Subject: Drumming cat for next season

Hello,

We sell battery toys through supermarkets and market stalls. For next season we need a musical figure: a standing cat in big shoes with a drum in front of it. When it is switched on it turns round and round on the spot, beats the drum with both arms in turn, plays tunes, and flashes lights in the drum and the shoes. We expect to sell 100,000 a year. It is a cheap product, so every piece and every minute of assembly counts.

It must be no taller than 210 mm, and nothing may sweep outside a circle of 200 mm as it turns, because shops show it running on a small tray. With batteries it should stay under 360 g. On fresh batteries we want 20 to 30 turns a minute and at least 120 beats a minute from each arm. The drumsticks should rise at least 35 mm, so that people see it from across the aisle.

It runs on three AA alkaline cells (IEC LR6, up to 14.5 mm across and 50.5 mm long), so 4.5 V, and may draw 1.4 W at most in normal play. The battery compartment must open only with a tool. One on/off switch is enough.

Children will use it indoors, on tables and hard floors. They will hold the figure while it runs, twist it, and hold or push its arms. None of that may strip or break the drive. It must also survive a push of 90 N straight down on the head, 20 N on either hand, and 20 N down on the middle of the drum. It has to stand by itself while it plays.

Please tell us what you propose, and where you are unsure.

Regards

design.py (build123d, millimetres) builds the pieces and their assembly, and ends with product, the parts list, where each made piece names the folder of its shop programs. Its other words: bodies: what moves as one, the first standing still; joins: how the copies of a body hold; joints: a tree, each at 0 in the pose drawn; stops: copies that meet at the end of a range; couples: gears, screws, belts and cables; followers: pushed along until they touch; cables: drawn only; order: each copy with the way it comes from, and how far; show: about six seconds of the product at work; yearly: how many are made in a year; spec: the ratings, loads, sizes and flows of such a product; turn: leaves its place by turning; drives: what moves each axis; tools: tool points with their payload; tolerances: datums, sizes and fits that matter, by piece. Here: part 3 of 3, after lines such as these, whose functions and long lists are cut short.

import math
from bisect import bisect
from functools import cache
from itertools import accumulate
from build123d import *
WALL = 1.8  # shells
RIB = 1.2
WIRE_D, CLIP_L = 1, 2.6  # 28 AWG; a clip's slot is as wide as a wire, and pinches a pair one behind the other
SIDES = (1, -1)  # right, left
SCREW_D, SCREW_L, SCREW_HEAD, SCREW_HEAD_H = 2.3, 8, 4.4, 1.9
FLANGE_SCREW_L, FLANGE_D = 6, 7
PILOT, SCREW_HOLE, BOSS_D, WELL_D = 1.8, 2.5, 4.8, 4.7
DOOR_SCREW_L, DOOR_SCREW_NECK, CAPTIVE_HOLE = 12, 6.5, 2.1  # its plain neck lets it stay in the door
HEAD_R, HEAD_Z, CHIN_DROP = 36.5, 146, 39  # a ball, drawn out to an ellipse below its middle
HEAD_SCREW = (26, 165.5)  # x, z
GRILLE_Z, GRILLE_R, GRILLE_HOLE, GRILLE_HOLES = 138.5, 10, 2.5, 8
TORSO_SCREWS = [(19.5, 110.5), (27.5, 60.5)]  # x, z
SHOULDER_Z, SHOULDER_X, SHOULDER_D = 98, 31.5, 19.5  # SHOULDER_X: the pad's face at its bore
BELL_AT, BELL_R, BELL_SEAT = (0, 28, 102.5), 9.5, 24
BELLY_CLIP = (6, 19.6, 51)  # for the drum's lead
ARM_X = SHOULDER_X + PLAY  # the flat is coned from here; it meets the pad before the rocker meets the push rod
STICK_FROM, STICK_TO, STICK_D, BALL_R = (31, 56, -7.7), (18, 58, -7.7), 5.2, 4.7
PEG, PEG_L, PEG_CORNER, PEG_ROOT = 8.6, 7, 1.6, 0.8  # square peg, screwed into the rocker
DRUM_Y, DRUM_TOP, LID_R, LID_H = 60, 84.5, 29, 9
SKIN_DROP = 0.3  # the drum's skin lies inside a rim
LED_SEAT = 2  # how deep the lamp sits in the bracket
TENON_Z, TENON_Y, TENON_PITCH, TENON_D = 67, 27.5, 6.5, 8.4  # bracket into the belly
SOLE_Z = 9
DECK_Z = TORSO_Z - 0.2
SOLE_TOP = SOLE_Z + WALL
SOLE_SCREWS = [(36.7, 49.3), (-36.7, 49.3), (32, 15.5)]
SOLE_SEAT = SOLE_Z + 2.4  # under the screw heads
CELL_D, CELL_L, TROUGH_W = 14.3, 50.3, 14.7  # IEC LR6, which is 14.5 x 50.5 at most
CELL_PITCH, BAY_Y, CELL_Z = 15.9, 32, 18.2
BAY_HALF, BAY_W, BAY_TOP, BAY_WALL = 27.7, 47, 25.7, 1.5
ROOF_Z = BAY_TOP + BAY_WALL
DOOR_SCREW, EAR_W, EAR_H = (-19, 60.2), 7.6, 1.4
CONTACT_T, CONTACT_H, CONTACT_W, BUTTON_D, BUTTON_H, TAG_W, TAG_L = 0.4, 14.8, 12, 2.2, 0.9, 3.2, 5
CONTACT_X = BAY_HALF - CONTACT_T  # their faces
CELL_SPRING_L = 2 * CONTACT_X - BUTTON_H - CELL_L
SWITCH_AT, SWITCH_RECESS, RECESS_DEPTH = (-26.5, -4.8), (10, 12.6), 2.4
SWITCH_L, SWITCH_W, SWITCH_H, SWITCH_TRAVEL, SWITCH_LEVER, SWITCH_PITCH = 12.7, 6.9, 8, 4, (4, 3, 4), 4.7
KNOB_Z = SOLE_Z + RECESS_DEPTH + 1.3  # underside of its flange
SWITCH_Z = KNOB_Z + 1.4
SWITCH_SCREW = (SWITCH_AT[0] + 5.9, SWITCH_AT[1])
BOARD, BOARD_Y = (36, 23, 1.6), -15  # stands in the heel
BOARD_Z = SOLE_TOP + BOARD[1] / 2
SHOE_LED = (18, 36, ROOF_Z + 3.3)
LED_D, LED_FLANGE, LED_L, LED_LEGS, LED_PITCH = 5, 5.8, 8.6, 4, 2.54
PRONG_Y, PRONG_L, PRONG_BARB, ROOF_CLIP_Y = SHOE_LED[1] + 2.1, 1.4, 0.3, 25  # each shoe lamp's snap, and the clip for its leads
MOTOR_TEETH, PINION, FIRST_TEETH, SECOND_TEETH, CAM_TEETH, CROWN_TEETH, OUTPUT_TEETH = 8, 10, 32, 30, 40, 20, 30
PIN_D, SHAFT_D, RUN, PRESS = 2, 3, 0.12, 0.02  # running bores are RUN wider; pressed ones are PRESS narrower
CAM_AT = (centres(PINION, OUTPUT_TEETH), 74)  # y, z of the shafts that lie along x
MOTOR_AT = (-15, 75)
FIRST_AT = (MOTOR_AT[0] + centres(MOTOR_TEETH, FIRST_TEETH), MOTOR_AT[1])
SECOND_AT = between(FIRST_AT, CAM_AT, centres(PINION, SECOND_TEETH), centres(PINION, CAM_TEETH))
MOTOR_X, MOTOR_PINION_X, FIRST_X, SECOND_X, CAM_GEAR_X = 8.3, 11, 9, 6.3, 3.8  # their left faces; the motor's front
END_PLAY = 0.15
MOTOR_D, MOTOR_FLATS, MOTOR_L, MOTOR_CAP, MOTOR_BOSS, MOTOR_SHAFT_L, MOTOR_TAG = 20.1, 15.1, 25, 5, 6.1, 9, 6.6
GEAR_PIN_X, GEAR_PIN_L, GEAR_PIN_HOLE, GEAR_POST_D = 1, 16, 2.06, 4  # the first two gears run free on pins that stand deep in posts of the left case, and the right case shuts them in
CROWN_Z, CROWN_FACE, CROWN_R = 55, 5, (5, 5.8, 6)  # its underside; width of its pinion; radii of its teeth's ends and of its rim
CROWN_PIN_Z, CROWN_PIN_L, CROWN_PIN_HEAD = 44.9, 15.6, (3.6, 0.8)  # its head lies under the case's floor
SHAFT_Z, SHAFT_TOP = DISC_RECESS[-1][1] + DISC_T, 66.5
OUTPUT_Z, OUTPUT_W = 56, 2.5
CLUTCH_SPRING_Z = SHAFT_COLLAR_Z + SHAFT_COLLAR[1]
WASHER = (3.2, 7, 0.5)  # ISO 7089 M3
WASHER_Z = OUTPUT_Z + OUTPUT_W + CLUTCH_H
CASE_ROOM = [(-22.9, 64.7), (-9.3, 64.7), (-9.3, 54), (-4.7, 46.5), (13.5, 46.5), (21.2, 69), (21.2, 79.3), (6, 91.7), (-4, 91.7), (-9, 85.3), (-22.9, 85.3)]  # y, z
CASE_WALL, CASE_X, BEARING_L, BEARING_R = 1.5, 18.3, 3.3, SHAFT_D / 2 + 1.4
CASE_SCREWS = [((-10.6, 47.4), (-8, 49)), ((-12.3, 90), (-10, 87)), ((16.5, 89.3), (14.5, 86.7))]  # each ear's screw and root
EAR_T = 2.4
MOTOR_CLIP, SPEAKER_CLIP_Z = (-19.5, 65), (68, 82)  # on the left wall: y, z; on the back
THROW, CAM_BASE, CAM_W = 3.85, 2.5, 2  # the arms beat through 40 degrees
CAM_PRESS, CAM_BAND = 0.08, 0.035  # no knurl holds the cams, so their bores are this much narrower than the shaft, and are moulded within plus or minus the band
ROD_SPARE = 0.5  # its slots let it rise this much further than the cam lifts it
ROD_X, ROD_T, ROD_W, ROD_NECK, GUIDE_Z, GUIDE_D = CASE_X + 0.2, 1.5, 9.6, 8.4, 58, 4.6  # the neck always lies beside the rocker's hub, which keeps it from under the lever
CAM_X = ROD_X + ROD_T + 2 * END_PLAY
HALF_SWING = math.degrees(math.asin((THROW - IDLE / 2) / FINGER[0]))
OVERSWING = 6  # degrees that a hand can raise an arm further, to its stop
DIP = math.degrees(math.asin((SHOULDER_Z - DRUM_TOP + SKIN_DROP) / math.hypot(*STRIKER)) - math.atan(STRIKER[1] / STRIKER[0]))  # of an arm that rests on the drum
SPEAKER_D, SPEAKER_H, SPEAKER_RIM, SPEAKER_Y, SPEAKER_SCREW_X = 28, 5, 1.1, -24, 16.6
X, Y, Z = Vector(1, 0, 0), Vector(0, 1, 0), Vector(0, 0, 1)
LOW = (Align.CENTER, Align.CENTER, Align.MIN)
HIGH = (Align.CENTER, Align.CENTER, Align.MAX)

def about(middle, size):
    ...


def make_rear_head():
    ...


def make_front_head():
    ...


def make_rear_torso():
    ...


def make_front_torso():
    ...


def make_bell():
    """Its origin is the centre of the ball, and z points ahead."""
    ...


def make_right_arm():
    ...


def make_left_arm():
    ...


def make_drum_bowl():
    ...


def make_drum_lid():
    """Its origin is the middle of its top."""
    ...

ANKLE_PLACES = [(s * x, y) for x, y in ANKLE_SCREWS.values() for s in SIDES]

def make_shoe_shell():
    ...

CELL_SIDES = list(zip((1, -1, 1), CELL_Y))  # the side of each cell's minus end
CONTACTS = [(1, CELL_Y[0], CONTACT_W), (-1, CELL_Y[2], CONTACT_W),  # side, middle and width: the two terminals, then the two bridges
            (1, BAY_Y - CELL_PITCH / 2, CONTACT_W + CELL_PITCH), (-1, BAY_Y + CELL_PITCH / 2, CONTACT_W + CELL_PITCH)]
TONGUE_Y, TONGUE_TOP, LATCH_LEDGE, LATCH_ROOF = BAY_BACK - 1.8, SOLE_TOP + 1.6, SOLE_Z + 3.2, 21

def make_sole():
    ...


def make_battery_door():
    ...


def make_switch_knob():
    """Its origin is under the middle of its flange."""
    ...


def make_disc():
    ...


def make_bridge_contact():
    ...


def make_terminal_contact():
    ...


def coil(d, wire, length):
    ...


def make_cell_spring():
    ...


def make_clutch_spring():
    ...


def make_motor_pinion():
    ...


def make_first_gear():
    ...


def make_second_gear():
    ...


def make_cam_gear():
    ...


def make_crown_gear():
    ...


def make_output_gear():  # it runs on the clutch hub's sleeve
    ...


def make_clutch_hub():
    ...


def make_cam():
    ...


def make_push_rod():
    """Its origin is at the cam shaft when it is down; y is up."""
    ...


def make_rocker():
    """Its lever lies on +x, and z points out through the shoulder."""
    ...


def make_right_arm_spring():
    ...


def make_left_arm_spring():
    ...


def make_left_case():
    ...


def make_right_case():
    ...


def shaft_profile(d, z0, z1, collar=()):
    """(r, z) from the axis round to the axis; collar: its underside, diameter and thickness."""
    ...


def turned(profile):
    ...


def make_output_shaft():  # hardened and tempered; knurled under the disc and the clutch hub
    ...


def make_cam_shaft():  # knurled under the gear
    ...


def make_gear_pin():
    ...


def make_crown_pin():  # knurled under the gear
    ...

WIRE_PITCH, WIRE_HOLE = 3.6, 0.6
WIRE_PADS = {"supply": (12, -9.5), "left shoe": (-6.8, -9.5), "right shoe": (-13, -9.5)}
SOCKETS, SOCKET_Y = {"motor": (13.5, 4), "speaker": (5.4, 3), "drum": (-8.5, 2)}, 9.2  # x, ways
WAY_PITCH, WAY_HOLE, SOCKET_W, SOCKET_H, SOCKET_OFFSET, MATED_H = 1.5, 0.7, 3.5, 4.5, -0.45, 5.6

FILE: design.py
def wire_pad(name, pole):
    """pole: 0 for plus, 1 for minus."""
    x, y = WIRE_PADS[name]
    return about(x, WIRE_PITCH)[pole], y


def socket_pad(name, way):
    x, ways = SOCKETS[name]
    return x + (way - (ways - 1) / 2) * WAY_PITCH, SOCKET_Y


def make_sound_board():
    with BuildPart() as board:
        with BuildSketch():
            Rectangle(*BOARD[:2])
            with Locations(*(wire_pad(name, pole) for name in WIRE_PADS for pole in (0, 1))):
                Circle(WIRE_HOLE / 2, mode=Mode.SUBTRACT)
            with Locations(*(socket_pad(name, way) for name, (_, ways) in SOCKETS.items() for way in range(ways))):
                Circle(WAY_HOLE / 2, mode=Mode.SUBTRACT)
        extrude(amount=BOARD[2])
    return board.part


# Bought parts

def tapping_screw(length, flange=0):
    r = SCREW_HEAD / 2
    with BuildPart() as screw:
        add(turned([(0, -length), (0.25, -length), (SCREW_D / 2, 0.8 * SCREW_D - length), (SCREW_D / 2, 0), (r, 0), (r, 1.1), (0.66 * r, SCREW_HEAD_H), (0, SCREW_HEAD_H)]))
        if flange:
            Cylinder(flange / 2, 0.5, align=LOW)
        with BuildSketch(Plane.XY.offset(SCREW_HEAD_H)):  # cross recess
            Rectangle(2.4, 0.5)
            Rectangle(0.5, 2.4)
        extrude(amount=-1, mode=Mode.SUBTRACT)
    return screw.part


def make_screw():
    return tapping_screw(SCREW_L)


def make_flange_screw():
    return tapping_screw(FLANGE_SCREW_L, FLANGE_D)


def make_door_screw():
    with BuildPart() as screw:
        add(tapping_screw(DOOR_SCREW_L))
        Cylinder(SCREW_D, DOOR_SCREW_NECK, align=HIGH, mode=Mode.SUBTRACT)
        Cylinder(PILOT / 2, DOOR_SCREW_NECK, align=HIGH)
    return screw.part


def make_thrust_washer():
    return coil(WASHER[1], (WASHER[1] - WASHER[0]) / 2, WASHER[2])


def make_cell():
    r = CELL_D / 2
    return turned([(0, 0), (r - 0.4, 0), (r, 0.5), (r, CELL_L - 1.7), (r - 0.4, CELL_L - 1.2), (2.55, CELL_L - 1.2), (2.55, CELL_L), (0, CELL_L)])


def make_led():
    with BuildPart() as led:
        Cylinder(LED_FLANGE / 2, 1, align=LOW)
        Cylinder(LED_D / 2, LED_L, align=LOW)
        fillet(led.edges().group_by(Axis.Z)[-1], LED_D / 2 - 0.1)
        with GridLocations(LED_PITCH, 0, 2, 1):
            Box(0.5, 0.5, LED_LEGS, align=HIGH)
    return led.part


def make_motor():
    with BuildPart() as motor:
        for top, length, less in ((0, MOTOR_L - MOTOR_CAP, 0), (MOTOR_CAP - MOTOR_L, MOTOR_CAP, 1)):  # can and end cap
            with BuildSketch(Plane.XY.offset(top)):
                Circle((MOTOR_D - less) / 2)
                Rectangle(MOTOR_D + 1, MOTOR_FLATS - less, mode=Mode.INTERSECT)
            extrude(amount=-length)
        fillet(motor.faces().sort_by(Axis.Z)[-1].edges(), 0.9)
        Cylinder(MOTOR_BOSS / 2, 1.6, align=LOW)
        Cylinder(PIN_D / 2 + 0.02, 5.2, mode=Mode.SUBTRACT)
        with Locations((0, 0, -MOTOR_L)):
            Cylinder(MOTOR_BOSS / 2, 1.5, align=HIGH)
            with GridLocations(2 * MOTOR_TAG, 0, 2, 1):
                Box(0.4, 2, 3, align=HIGH)
    return motor.part


def make_motor_shaft():
    return turned(shaft_profile(PIN_D, -2.5, MOTOR_SHAFT_L))


def make_speaker():
    """Its rim's front is z = 0, its solder pads lie at -y."""
    r = SPEAKER_D / 2
    with BuildPart() as speaker:
        add(turned([(0, -SPEAKER_H), (6.75, -SPEAKER_H), (6.75, -3.1), (r - 2.6, -3.1), (r - 2.3, -SPEAKER_RIM), (r, -SPEAKER_RIM), (r, 0), (r - 2, 0), (r - 2, -0.4),
                    (r - 4.5, -0.4), (5, -1.8), (3, -0.9), (0, -0.6)]))
        with Locations((0, -9, -3.1)):
            Box(5.2, 3.6, 0.6, align=HIGH)
    return speaker.part


def make_switch_body():
    with BuildPart() as body:
        Box(SWITCH_L, SWITCH_W, SWITCH_H, align=LOW)
        with Locations((0, 0, SWITCH_H)):
            Box(SWITCH_LEVER[0] + SWITCH_TRAVEL, SWITCH_LEVER[1] + 0.2, 2, mode=Mode.SUBTRACT)
        with GridLocations(SWITCH_PITCH, 0, 3, 1):
            Box(1.2, 0.4, 3.2, align=HIGH)
    return body.part


def make_switch_lever():
    with BuildPart() as lever:
        with Locations((-SWITCH_TRAVEL / 2, 0, SWITCH_H - 0.95)):
            Box(*SWITCH_LEVER[:2], SWITCH_LEVER[2] + 0.95, align=LOW)
    return lever.part


def plug_section(ways, more=0):
    """With a rib on one side, which keys it."""
    with BuildSketch() as section:
        with Locations((0, SOCKET_OFFSET)):
            Rectangle(ways * WAY_PITCH + 0.5 + more, SOCKET_W - 1 + more)
            Rectangle(1, SOCKET_W / 2, align=(Align.CENTER, Align.MAX))
    return section.sketch


def socket(ways):
    with BuildPart() as header:
        with Locations((0, SOCKET_OFFSET)):
            Box((ways + 1) * WAY_PITCH, SOCKET_W, SOCKET_H, align=LOW)
        extrude(plug_section(ways).moved(Pos(0, 0, 1)), SOCKET_H, dir=Z, mode=Mode.SUBTRACT)
        with GridLocations(WAY_PITCH, 0, ways, 1):
            Cylinder(0.25, 3.4, align=HIGH)
    return header.part


def plug(ways):
    with BuildPart() as housing:
        extrude(plug_section(ways, 2 * PRESS).moved(Pos(0, 0, 1)), SOCKET_H - 1, dir=Z)
        with Locations((0, SOCKET_OFFSET, SOCKET_H)):
            Box((ways + 1) * WAY_PITCH, SOCKET_W - 0.2, MATED_H - SOCKET_H, align=LOW)
    return housing.part


def make_motor_socket():
    return socket(SOCKETS["motor"][1])


def make_speaker_socket():
    return socket(SOCKETS["speaker"][1])


def make_drum_socket():
    return socket(SOCKETS["drum"][1])


def make_motor_plug():
    return plug(SOCKETS["motor"][1])


def make_speaker_plug():
    return plug(SOCKETS["speaker"][1])


def make_drum_plug():
    return plug(SOCKETS["drum"][1])


# Where the pieces go

def facing(at, way, x_dir=None):
    return Location(Plane(origin=at, z_dir=way, x_dir=x_dir))


def across(x, place, turn=0):
    """On a shaft that lies along x."""
    return facing((x, *place), X, Y) * Rot(0, 0, turn)


def meshed(turn, count, a, b, other):
    """How far the gear at b is turned to mesh with the gear at a."""
    line = math.degrees(math.atan2(b[1] - a[1], b[0] - a[0]))
    return line + 180 + 180 / other - (turn - line) * count / other


SECOND_TURN = meshed(0, CAM_TEETH, CAM_AT, SECOND_AT, PINION)
FIRST_TURN = meshed(SECOND_TURN, SECOND_TEETH, SECOND_AT, FIRST_AT, PINION)
MOTOR_TURN = meshed(FIRST_TURN, FIRST_TEETH, FIRST_AT, MOTOR_AT, MOTOR_TEETH)
OUTPUT_TURN = meshed(0, PINION, (0, CAM_AT[0]), (0, 0), OUTPUT_TEETH)
SWING, LIFT = 2 * HALF_SWING, 2 * THROW
SHOULDER = Pos(0, 0, SHOULDER_Z)
RAISED, LOWERED = SHOULDER * Rot(SWING - DIP, 0, 0), SHOULDER * Rot(-DIP, 0, 0)
MOTOR_PLACE = facing((MOTOR_X, *MOTOR_AT), X, Z)
BOARD_PLACE = facing((0, BOARD_Y, BOARD_Z), Y, -X)
SOCKET_PLACES = {name: BOARD_PLACE * Pos(x, SOCKET_Y, BOARD[2]) for name, (x, _) in SOCKETS.items()}
ROCKER_PLACES = [SHOULDER * Rot(s * HALF_SWING, 0, 0) * facing(X * s * CAM_X, X * s, Y) for s in SIDES]
SWITCH_PLACE = facing((*SWITCH_AT, SWITCH_Z + SWITCH_H), -Z, -Y)
SPEAKER_PLACE = facing((0, SPEAKER_Y, GRILLE_Z), -Y, X)
LED_PLACES = [facing((0, TENON_Y + LED_SEAT, TENON_Z), Y, X), *(facing((s * SHOE_LED[0], *SHOE_LED[1:]), Y, X) for s in SIDES)]
CONTACT_PLACES = [facing((s * BAY_HALF, y, CELL_Z), X * -s, Y * -s) for s, y, _ in CONTACTS]

# Electrics. One rail: 4.5 V from three AA cells, through the slide switch, which is the only stop, to a polarity diode and a resettable fuse on the board.
# The fuse holds 0.35 A and trips at 0.75 A: the toy draws 0.3 A running and 0.85 A with the motor stalled.
# Motor: 0.18 A running, straight from the rail. Speaker: 8 ohm, from the melody chip's transistor, 70 mA.
# Three LEDs: 10 to 15 mA each, through resistors, from three lamp outputs of the melody chip, which flash them in time with the tune. No encoder, brake or sensor.
# All wires are 28 AWG, and none crosses a joint. The leads of motor, speaker and drum lamp are clipped in the torso, and plug into the board (1 A a way).
# Each has a loop of 50 that lets the sole stand off the shoes for plugging, and then lies on the bay's roof.

def wire(colour, start, leaves, way, end, arrives):
    points = [Vector(p) for p in (start, *way, end)]
    turns = [Vector(leaves), *((b - a).normalized() + (c - b).normalized() for a, b, c in zip(points, points[1:], points[2:])), Vector(arrives)]
    return {"d": WIRE_D, "finish": f"{colour} plastic", "through": [["figure", [round(v, 2) for v in p], [round(v, 2) for v in t.normalized()]] for p, t in zip(points, turns)]}


def on(place, x, y, z):
    return (place * Pos(x, y, z)).position


def pad(name, pole):
    return on(BOARD_PLACE, *wire_pad(name, pole), BOARD[2])


def looped(name, way):
    """The points of a plugged wire: at the plug, round its loop, and up through the ankle."""
    start = on(BOARD_PLACE, *socket_pad(name, way), BOARD[2] + MATED_H)
    return start, [(start.X + math.copysign(1.7, start.X), y, z) for y, z in ((4, 30.2), (17, 29.2), (20, 32), (17, 34.8), (6, 34.8), (0, 36))]


def wires():
    tag = [on(place, 0, CONTACT_H / 2 + TAG_L - 0.5, CONTACT_T) for place in CONTACT_PLACES[:2]]
    throw, common = (on(SWITCH_PLACE, x, 0, -3) + X * 0.2 for x in (-SWITCH_PITCH, 0))
    leg = lambda k, way: on(LED_PLACES[k], way * LED_PITCH / 2, 0, -LED_LEGS)
    back = CASE_ROOM[0][0] - CASE_WALL - WIRE_D / 2
    runs = [wire("red", tag[1], X, [(-21, 10, 29.5), (-20.5, 5, 27.5)], throw, (-1, -0.3, -0.2)),
            wire("red", common, X, [(-19, -3.5, 25.3), (-11.5, -3, 20.5)], pad("supply", 0), -Y),
            wire("black", tag[0], -X, [(12, 49, 29), (2, 40, 29), (-1.5, 24, 29.5), (-3, 13, 28.5), (-8.5, 6, 28.1), (-12, 1, 24), (-13.8, -4, 16)], pad("supply", 1), -Y)]
    for pole, way in enumerate((1, -1)):
        deep = WIRE_D * (pole + 0.55)  # in a clip
        start, loop = looped("motor", pole)
        clip = [(-CASE_X - deep, MOTOR_CLIP[0], MOTOR_CLIP[1] + up) for up in (-3, -1, 1)]
        rise = [(loop[0][0], -6, 41), (loop[0][0] - 1, -11, 48.5), (-CASE_X - deep + 0.5, -17.5, 56), *clip, (-CASE_X - deep - 0.3, -18.6, 68.2 + 6 * pole)]
        runs.append(wire(("red", "black")[pole], start, Y, loop + rise, on(MOTOR_PLACE, -way * MOTOR_TAG, 0, -MOTOR_L - 2.9), (0.1, 1, 0.3 + pole)))
        start, loop = looped("speaker", pole)
        x = -RIB - deep
        rise = [(x - 6.5, -6, 40.5), (x - 6.5, -13, 47), (x - 4, -21, 55.5), *((x, back, z) for z in (63, *SPEAKER_CLIP_Z, 87)), (x + 1, -20, 101), (way * 0.7, -13, 114), (way * 0.7, -14, 123)]
        runs.append(wire("yellow", start, Y, loop + rise, on(SPEAKER_PLACE, way * 1.4, -9, -3.7), (0, -1, 0.7)))
        start, loop = looped("drum", pole)
        x, y, z = BELLY_CLIP
        rise = [(loop[0][0], -2.5, 40), (loop[0][0], 1.5, 43.6), (loop[0][0] - 1, 12, 43.7), (x + 1.5 - pole, 17.8, 45.5), *((x, y + deep, z + up) for up in (-1.6, 1.6)), (2.5 + way * 0.7, 23, 58)]
        runs.append(wire(("black", "white")[pole], start, Y, loop + rise, leg(0, way) - Y * 0.3, (0, 0.15, 1)))
        for k, name in ((1, "right shoe"), (2, "left shoe")):
            start, end, z = pad(name, pole), leg(k, way), ROOF_Z + deep
            x = math.copysign(SHOE_LED[0], end.X)
            over = [(start.X + 2, -5, 16), (start.X + 2, 3, 25.5), (start.X + 1, 9, z + 0.5), ((start.X + x) / 2, 14, z)]
            runs.append(wire(("green", "black")[pole], start, Y, over + [(x, ROOF_CLIP_Y + ahead, z) for ahead in (-4.5, -1.5, 1.5)], end, Y))
    return runs


if __name__ == "__main__":
    screw, flange_screw, led, cell, cell_spring = make_screw(), make_flange_screw(), make_led(), make_cell(), make_cell_spring()
    cam, rod, rocker, gear_pin, terminal, bridge = make_cam(), make_push_rod(), make_rocker(), make_gear_pin(), make_terminal_contact(), make_bridge_contact()
    assembly = Compound(children=[
        make_disc(),  # Disc-1
        Pos(0, 0, SHAFT_Z) * make_output_shaft(),  # Output shaft-1
        Pos(0, 0, CLUTCH_SPRING_Z) * make_clutch_spring(),  # Clutch spring-1
        Pos(0, 0, OUTPUT_Z) * Rot(0, 0, OUTPUT_TURN) * make_output_gear(),  # Output gear-1
        Pos(0, 0, OUTPUT_Z + OUTPUT_W) * Rot(0, 0, OUTPUT_TURN) * make_clutch_hub(),  # Clutch hub-1
        Pos(0, 0, WASHER_Z) * make_thrust_washer(),  # Thrust washer-1
        make_front_torso(),  # Front torso-1
        make_rear_torso(),  # Rear torso-1
        make_front_head(),  # Front head-1
        make_rear_head(),  # Rear head-1
        facing(BELL_AT, Y, -X) * make_bell(),  # Bell-1
        make_drum_bowl(),  # Drum bowl-1
        Pos(0, DRUM_Y, DRUM_TOP) * make_drum_lid(),  # Drum lid-1
        make_shoe_shell(),  # Shoe shell-1
        make_sole(),  # Sole-1
        make_battery_door(),  # Battery door-1
        RAISED * make_right_arm(),  # Right arm-1
        LOWERED * make_left_arm(),  # Left arm-1
        *[place * rocker for place in ROCKER_PLACES],  # Rocker
        ROCKER_PLACES[0] * make_right_arm_spring(),  # Right arm spring-1
        ROCKER_PLACES[1] * make_left_arm_spring(),  # Left arm spring-1
        *[facing((s * ROD_X, CAM_AT[0], CAM_AT[1] + THROW + s * THROW), X * s, Y * s) * rod for s in SIDES],  # Push rod
        *[facing((s * CAM_X, *CAM_AT), X * s, Z * s) * cam for s in SIDES],  # Cam
        make_left_case(),  # Left case-1
        make_right_case(),  # Right case-1
        MOTOR_PLACE * make_motor(),  # Motor-1
        MOTOR_PLACE * make_motor_shaft(),  # Motor shaft-1
        across(MOTOR_PINION_X, MOTOR_AT, MOTOR_TURN) * make_motor_pinion(),  # Motor pinion-1
        across(FIRST_X, FIRST_AT, FIRST_TURN) * make_first_gear(),  # First gear-1
        across(SECOND_X, SECOND_AT, SECOND_TURN) * make_second_gear(),  # Second gear-1
        *[across(GEAR_PIN_X, place) * gear_pin for place in (FIRST_AT, SECOND_AT)],  # Gear pin
        across(CAM_GEAR_X, CAM_AT) * make_cam_gear(),  # Cam gear-1
        across(0, CAM_AT, 90) * make_cam_shaft(),  # Cam shaft-1
        Pos(0, CAM_AT[0], CROWN_Z) * make_crown_gear(),  # Crown gear-1
        Pos(0, CAM_AT[0], CROWN_PIN_Z) * make_crown_pin(),  # Crown pin-1
        *[place * terminal for place in CONTACT_PLACES[:2]],  # Terminal contact
        *[place * bridge for place in CONTACT_PLACES[2:]],  # Bridge contact
        *[facing((s * CONTACT_X, y, CELL_Z), X * -s) * cell_spring for s, y in CELL_SIDES],  # Cell spring
        *[facing((s * (CONTACT_X - CELL_SPRING_L), y, CELL_Z), X * -s) * cell for s, y in CELL_SIDES],  # Cell
        SWITCH_PLACE * make_switch_body(),  # Switch body-1
        SWITCH_PLACE * make_switch_lever(),  # Switch lever-1
        Pos(SWITCH_AT[0], SWITCH_AT[1] + SWITCH_TRAVEL / 2, KNOB_Z) * make_switch_knob(),  # Switch knob-1
        BOARD_PLACE * make_sound_board(),  # Sound board-1
        SOCKET_PLACES["motor"] * make_motor_socket(),  # Motor socket-1
        SOCKET_PLACES["speaker"] * make_speaker_socket(),  # Speaker socket-1
        SOCKET_PLACES["drum"] * make_drum_socket(),  # Drum socket-1
        SOCKET_PLACES["motor"] * make_motor_plug(),  # Motor plug-1
        SOCKET_PLACES["speaker"] * make_speaker_plug(),  # Speaker plug-1
        SOCKET_PLACES["drum"] * make_drum_plug(),  # Drum plug-1
        SPEAKER_PLACE * make_speaker(),  # Speaker-1
        *[place * led for place in LED_PLACES],  # LED
        *[facing((s * x, -WALL, z), -Y) * screw for x, z in (HEAD_SCREW, *TORSO_SCREWS) for s in SIDES],  # Screw
        *[facing((x, y, SOLE_SEAT), -Z) * screw for x, y in SOLE_SCREWS],  # Screw
        *[facing((EAR_T, *place), X) * screw for place, _ in CASE_SCREWS],  # Screw
        *[facing((s * TENON_PITCH, TENON_Y - WALL, TENON_Z), -Y) * screw for s in SIDES],  # Screw
        facing((0, BELL_SEAT - WALL, BELL_AT[2]), -Y) * screw,  # Screw-15
        *[facing((s * (ARM_X - PEG_L - WALL), 0, SHOULDER_Z), X * -s) * screw for s in SIDES],  # Screw
        *[facing((x, y, DECK_Z - WALL), -Z) * screw for x, y in ANKLE_PLACES],  # Screw
        facing((*DOOR_SCREW, SOLE_Z), -Z) * make_door_screw(),  # Door screw-1
        *[facing((s * (CAM_X - END_PLAY), CAM_AT[0], GUIDE_Z), X * s) * flange_screw for s in SIDES],  # Flange screw
        *[facing((s * SPEAKER_SCREW_X, SPEAKER_Y + SPEAKER_RIM, GRILLE_Z), Y) * flange_screw for s in SIDES],  # Flange screw
        Pos(*SWITCH_SCREW, SWITCH_Z + SWITCH_H) * flange_screw,  # Flange screw-5
    ])


def made(name, material, finish):
    return {name: {"folder": name.lower().replace(" ", "_"), "material": material, "finish": finish}}


def put(copies, way, travel, **more):
    return {"put": copies.split(", "), "from": list(way), "travel": travel, **more}


def group(name, first, *steps):
    return {"group": name, "steps": [{"put": first.split(", ")}, *steps]}


def hinge(name, moves, at, axis, **more):
    return {"name": name, "type": "hinge", "on": "figure", "moves": moves, "at": list(at), "axis": list(axis), **more}


BLUE, PINK, ACETAL, NYLON = "#2f9be8 plastic", "#f8b9a6 plastic", ("acetal (POM)", "white plastic"), ("PA6", "#efe6c8 plastic")
WIRE_STEEL, SHAFT_STEEL = ("cold-heading steel C10C", "nickel"), ("bolt steel 23MnB4", "nickel")
LEADS = [name.title() for name in SOCKETS]
MOTOR_NAME, SWITCH_NAME = "small brushed DC motor 130, 6 V, 12500 rpm, knurled 2 mm shaft", "slide switch SPDT, 12.7 x 6.9, 4 mm travel, lever 4"

product = {
    "name": "Rotating drummer cat",
    "yearly": 100000,
    "pieces": {
        **made("Disc", "ABS", "#35c10f plastic"),
        **{k: v for name in ("Front torso", "Rear torso", "Front head", "Rear head", "Shoe shell", "Right arm", "Left arm") for k, v in made(name, "ABS", BLUE).items()},
        **made("Bell", "ABS", "#f0a010 plastic"),
        **made("Drum bowl", "ABS", "#9a4aa8 translucent plastic"),
        **made("Drum lid", "ABS", "#d8388c plastic"),
        **made("Sole", "ABS", PINK),
        **made("Battery door", "ABS", PINK),
        **made("Switch knob", "ABS", "#e8200f plastic"),
        **made("Left case", "acetal (POM)", "#d9d4c0 plastic"),
        **made("Right case", "acetal (POM)", "#d9d4c0 plastic"),
        **{k: v for name in ("Motor pinion", "Second gear", "Crown gear", "Clutch hub", "Cam", "Rocker") for k, v in made(name, *ACETAL).items()},
        **{k: v for name in ("First gear", "Cam gear", "Output gear", "Push rod") for k, v in made(name, *NYLON).items()},
        **made("Output shaft", *SHAFT_STEEL),
        **{k: v for name in ("Cam shaft", "Gear pin", "Crown pin") for k, v in made(name, *WIRE_STEEL).items()},
        **{k: v for name in ("Clutch spring", "Right arm spring", "Left arm spring") for k, v in made(name, "spring steel", "steel").items()},
        **made("Cell spring", "spring steel", "nickel"),
        **made("Terminal contact", "steel DC01", "nickel"),
        **made("Bridge contact", "steel DC01", "nickel"),
        **made("Sound board", "FR4", "green"),
        "Motor": {"bought": MOTOR_NAME, "material": "steel", "finish": "zinc steel", "grams": 16.6},
        "Motor shaft": {"bought": MOTOR_NAME, "material": "steel", "finish": "steel", "grams": 0.27},
        "Switch body": {"bought": SWITCH_NAME, "material": "zinc steel", "finish": "zinc steel", "grams": 1.54},
        "Switch lever": {"bought": SWITCH_NAME, "material": "pom", "finish": "black plastic", "grams": 0.3},
        "Speaker": {"bought": "toy speaker with film cone, 28 mm, 8 ohm 0.5 W", "material": "zinc steel", "finish": "zinc steel", "grams": 5.5},
        **{f"{name.title()} {kind}": {"bought": f"JST ZH {what}, {ways} ways, 1.5 mm pitch, 1 A", "material": "PA6", "finish": "white plastic", "grams": round(0.04 * ways, 2)}
           for name, (_, ways) in SOCKETS.items() for kind, what in (("socket", "top-entry header"), ("plug", "crimp plug"))},
        "LED": {"bought": "LED 5"},
        "Cell": {"bought": "CELL AA", "grams": 23},
        "Thrust washer": {"bought": "ISO7089 M3"},
        "Screw": {"bought": f"TAPPING {SCREW_D}x{SCREW_L}"},
        "Flange screw": {"bought": f"washer-head tapping screw PWA {SCREW_D} x {FLANGE_SCREW_L}", "material": "steel", "finish": "zinc steel", "grams": 0.4,
                         "threads": [{"male": True, "d": SCREW_D, "pitch": -1, "from": [0, 0, 0], "to": [0, 0, -FLANGE_SCREW_L]}]},
        "Door screw": {"bought": f"captive pan-head tapping screw {SCREW_D} x {DOOR_SCREW_L}", "material": "steel", "finish": "zinc steel", "grams": 0.4,
                       "threads": [{"male": True, "d": SCREW_D, "pitch": -1, "from": [0, 0, -DOOR_SCREW_NECK], "to": [0, 0, -DOOR_SCREW_L]}]},
    },
    "bodies": {
        # The output gear is free on its shaft, and ratchets under the clutch hub above 50 mN m; here it is one with the disc
        "disc": ["Disc-1", "Output shaft-1", "Clutch spring-1", "Output gear-1", "Clutch hub-1", "Thrust washer-1"],
        "figure": ["Front torso-1", "Rear torso-1", "Front head-1", "Rear head-1", "Bell-1", "Drum bowl-1", "Drum lid-1", "Shoe shell-1", "Sole-1", "Battery door-1",
                   "Left case-1", "Right case-1", "Motor-1", "Switch body-1", "Sound board-1", "Speaker-1", "Door screw-1",
                   *(f"{name}-{k + 1}" for name, count in (("Terminal contact", 2), ("Bridge contact", 2), ("Cell spring", 3), ("Cell", 3), ("LED", 3), ("Gear pin", 2), ("Flange screw", 5))
                     for k in range(count)),
                   *(f"Screw-{k}" for k in (*range(1, 16), *range(18, 22))), *(f"{lead} {kind}-1" for lead in LEADS for kind in ("socket", "plug"))],
        "rotor": ["Motor shaft-1", "Motor pinion-1"],
        "first gear": ["First gear-1"],
        "second gear": ["Second gear-1"],
        "cam shaft": ["Cam shaft-1", "Cam gear-1", "Cam-1", "Cam-2"],
        "crown": ["Crown gear-1", "Crown pin-1"],
        "right rod": ["Push rod-1"],
        "left rod": ["Push rod-2"],
        # An arm spring's finger leaves its lever only under a push of over 0.25 N on the fist; here it is one with the arm
        "right arm": ["Rocker-1", "Right arm-1", "Right arm spring-1", "Screw-16"],
        "left arm": ["Rocker-2", "Left arm-1", "Left arm spring-1", "Screw-17"],
        "knob": ["Switch lever-1", "Switch knob-1"],
    },
    "joins": [
        # Disc, clutch hub, cam gear, crown and cams are pressed home against a collar or a floor. The cams sit on flats; the knurls under the others are drawn plain
        # The contacts' barbs bite into their slots
        *([a, b, "press"] for a, b in (("Disc-1", "Output shaft-1"), ("Clutch hub-1", "Output shaft-1"), ("Motor pinion-1", "Motor shaft-1"),
                                       ("Cam gear-1", "Cam shaft-1"), ("Cam-1", "Cam shaft-1"), ("Cam-2", "Cam shaft-1"), ("Crown gear-1", "Crown pin-1"),
                                       *((f"{kind} contact-{k}", "Sole-1") for kind in ("Terminal", "Bridge") for k in (1, 2)))),
        *([f"{lead} socket-1", "Sound board-1", "solder"] for lead in LEADS), *([f"{lead} plug-1", f"{lead} socket-1", "press"] for lead in LEADS),
        ["Drum lid-1", "Drum bowl-1", "glue"],  # solvent cement on the rim; two of the pegs locate it
        ["LED-2", "Sole-1", "snap"], ["LED-3", "Sole-1", "snap"], ["Battery door-1", "Sole-1", "snap"],
        ["Cell spring-1", "Terminal contact-1", "solder"], ["Cell spring-2", "Bridge contact-2", "solder"], ["Cell spring-3", "Bridge contact-1", "solder"],
    ],
    "tolerances": {"Cam": {"features": [{"at": [0, 0, CAM_W], "d": PIN_D - CAM_PRESS, "size": [-CAM_BAND, CAM_BAND]}]}},
    "joints": [
        {"name": "turn", "type": "hinge", "on": "disc", "moves": "figure", "at": [0, 0, WASHER_Z], "axis": [0, 0, 1]},
        hinge("motor", "rotor", (MOTOR_X, *MOTOR_AT), X),
        hinge("first gear", "first gear", (FIRST_X, *FIRST_AT), X),
        hinge("second gear", "second gear", (SECOND_X, *SECOND_AT), X),
        hinge("cams", "cam shaft", (0, *CAM_AT), X),
        hinge("crown", "crown", (0, CAM_AT[0], CROWN_Z), Z),
        {"name": "right rod", "type": "slide", "on": "figure", "moves": "right rod", "at": [ROD_X, *CAM_AT], "axis": [0, 0, 1], "range": [-LIFT, ROD_SPARE]},
        {"name": "left rod", "type": "slide", "on": "figure", "moves": "left rod", "at": [-ROD_X, *CAM_AT], "axis": [0, 0, 1], "range": [0, LIFT + ROD_SPARE]},
        hinge("right arm", "right arm", (SHOULDER_X, 0, SHOULDER_Z), X, range=[-SWING, OVERSWING]),
        hinge("left arm", "left arm", (-SHOULDER_X, 0, SHOULDER_Z), X, range=[0, SWING + OVERSWING]),
        {"name": "switch", "type": "slide", "on": "figure", "moves": "knob", "at": [*SWITCH_AT, SWITCH_Z], "axis": [0, -1, 0], "range": [0, SWITCH_TRAVEL]},
    ],
    "stops": [
        {"joint": "right arm", "at": -SWING, "between": ["Right arm-1", "Drum lid-1"]},
        {"joint": "left arm", "at": 0, "between": ["Left arm-1", "Drum lid-1"]},
        {"joint": "right arm", "at": OVERSWING, "between": ["Rocker-1", "Rear torso-1"]},
        {"joint": "left arm", "at": SWING + OVERSWING, "between": ["Rocker-2", "Rear torso-1"]},
    ],
    "couples": [
        {"follows": "crown", "drive": "turn", "ratio": OUTPUT_TEETH / PINION, "between": ["Crown gear-1", "Output gear-1"]},
        {"follows": "cams", "drive": "crown", "ratio": CROWN_TEETH / PINION, "between": ["Cam gear-1", "Crown gear-1"]},
        {"follows": "second gear", "drive": "cams", "ratio": -CAM_TEETH / PINION, "between": ["Second gear-1", "Cam gear-1"]},
        {"follows": "first gear", "drive": "second gear", "ratio": -SECOND_TEETH / PINION, "between": ["First gear-1", "Second gear-1"]},
        {"follows": "motor", "drive": "first gear", "ratio": -FIRST_TEETH / MOTOR_TEETH, "between": ["Motor pinion-1", "First gear-1"]},
    ],
    "followers": [
        {"joint": "right rod", "between": ["Push rod-1", "Cam-1"], "toward": -1},
        {"joint": "left rod", "between": ["Push rod-2", "Cam-2"], "toward": -1},
        {"joint": "right arm", "between": ["Right arm spring-1", "Push rod-1"], "toward": -1},
        {"joint": "left arm", "between": ["Left arm spring-1", "Push rod-2"], "toward": -1},
    ],
    # The motor's 0.3 mN m at 7200 rpm through 288:1, less the losses of five meshes and the arms' share; the clutch sets the peak
    "drives": [{"joint": "turn", "by": ["Motor-1", "Motor shaft-1"], "rated": 0.03, "peak": 0.05, "speed": 150}],
    "tools": [{"on": "Right arm-1", "at": list(on(RAISED, *STICK_TO)), "payload_kg": 0},
              {"on": "Left arm-1", "at": list(on(LOWERED, -STICK_TO[0], *STICK_TO[1:])), "payload_kg": 0}],
    "cables": wires(),
    "order": [
        group("motor", "Motor-1, Motor shaft-1", put("Motor pinion-1", X, 10)),
        group("output", "Output shaft-1", put("Clutch spring-1", Z, 25), put("Output gear-1", Z, 15), put("Clutch hub-1", Z, 12), put("Thrust washer-1", Z, 8)),
        group("crown", "Crown pin-1", put("Crown gear-1", Z, 10)),
        group("cam shaft", "Cam shaft-1", put("Cam gear-1", -X, 38)),
        group("upright shafts", "@output", put("@crown", Y, 8)),  # held in mesh, and laid in together
        group("gearbox", "Left case-1", put("Gear pin-1, Gear pin-2", X, 12), put("@motor", X, 30), put("@upright shafts", X, 20), put("@cam shaft", X, 45),
              put("Second gear-1", X, 22), put("First gear-1", X, 20), put("Right case-1", X, 30), put("Screw-10, Screw-11, Screw-12", X, 35),
              put("Push rod-1", X, 12), put("Push rod-2", -X, 12), put("Flange screw-1", X, 15), put("Flange screw-2", -X, 15), put("Cam-1", X, 10), put("Cam-2", -X, 10)),
        group("drum", "Drum bowl-1", put("LED-1", -Y, 15), put("Drum lid-1", Z, 15)),

        group("head", "Rear head-1", put("Speaker-1", Y, 30), put("Flange screw-3, Flange screw-4", Y, 35), put("Front head-1", Y, 10), put("Screw-1, Screw-2", -Y, 40)),
        *(group(f"contact {k + 1}", plate, put(f"Cell spring-{k + 1}", X * -s, 5))
          for k, (plate, (s, _)) in enumerate(zip(("Terminal contact-1", "Bridge contact-2", "Bridge contact-1"), CELL_SIDES))),
        group("board", "Sound board-1", put(", ".join(f"{lead} socket-1" for lead in LEADS), Y, 6)),
        group("sole", "Sole-1", *(put(f"@contact {k + 1}", -Z, 32) for k in range(3)), put("Terminal contact-2", -Z, 32), put("Switch knob-1", Z, 25),
              put("Switch body-1, Switch lever-1", Z, 25), put("Flange screw-5", Z, 20), put("@board", Z, 25), put("LED-2, LED-3", Z, 10),
              put(", ".join(f"{lead} plug-1" for lead in LEADS), Y, 4)),  # plugged last, when the sole stands under the shoes
        group("right arm", "Rocker-1", put("Right arm spring-1", X, 20), put("Right arm-1", X, 12), put("Screw-16", -X, 12)),  # the spring goes on wound up
        group("left arm", "Rocker-2", put("Left arm spring-1", -X, 20), put("Left arm-1", -X, 12), put("Screw-17", X, 12)),
        {"put": ["Front torso-1"]},
        put("Bell-1", Y, 15), put("Screw-15", -Y, 30), put("@drum", Y, 15), put("Screw-13, Screw-14", -Y, 40),
        put("@gearbox", -Y, 30),
        {"put": ["@right arm"], "path": [[0, -16, 0], [45, 0, 0]]},
        {"put": ["@left arm"], "path": [[0, -16, 0], [-45, 0, 0]], "turn": {"at": [0, 0, SHOULDER_Z], "axis": [1, 0, 0], "angle": 25}},
        put("@head", -Y, 70),
        put("Rear torso-1", -Y, 40), put("Screw-3, Screw-4, Screw-5, Screw-6", -Y, 45),
        put("Shoe shell-1", -Z, 40), put("Screw-18, Screw-19, Screw-20, Screw-21", -Z, 40),
        put("@sole", -Z, 45), put("Screw-7, Screw-8, Screw-9", -Z, 20), put("Disc-1", -Z, 20),
        # The user's steps, with the disc in place. Each cell goes in minus end first against its spring, and its plus end is swung home down the ramp.
        # The rear one starts 20 degrees askew and 19 tilted, and passes over disc and divider. The moves here are straight, with the springs squeezed
        {"put": ["Cell-3"], "path": [[0, 0, -4.6], [0, 5.4, -4.6], [0, 5.5, 0], [0, 6, -1.5], [0, 0, -20]]},
        {"put": ["Cell-2"], "path": [[0, 0, -9.2], [0, 1, 0], [0, 0, -20]]},
        put("Cell-1", -Z, 28),
        put("Battery door-1", (0, 1, -0.38), 30, turn={"at": [0, TONGUE_Y, SOLE_TOP], "axis": [1, 0, 0], "angle": -18}),
        put("Door screw-1", -Z, 20),  # the factory drives its thread through the door's narrow hole, and it stays there
    ],
    "show": [{"light": True, "seconds": 0.5}, {"move": {"turn": 720}, "seconds": 5, "steady": True}],
    "spec": {"grams": 295, "volts": 4.5, "watts": 1.4, "size": [106, 125, 183],
             "loads": [{"joint": "right arm", "newtons": 20}, {"joint": "left arm", "newtons": 20},
                       {"on": "Drum lid-1", "newtons": 20, "way": [0, 0, -1], "at": [0, DRUM_Y, DRUM_TOP - SKIN_DROP]},
                       {"on": "Front head-1", "newtons": 90, "way": [0, 0, -1], "at": [0, 1, HEAD_Z + HEAD_R]}]},
}
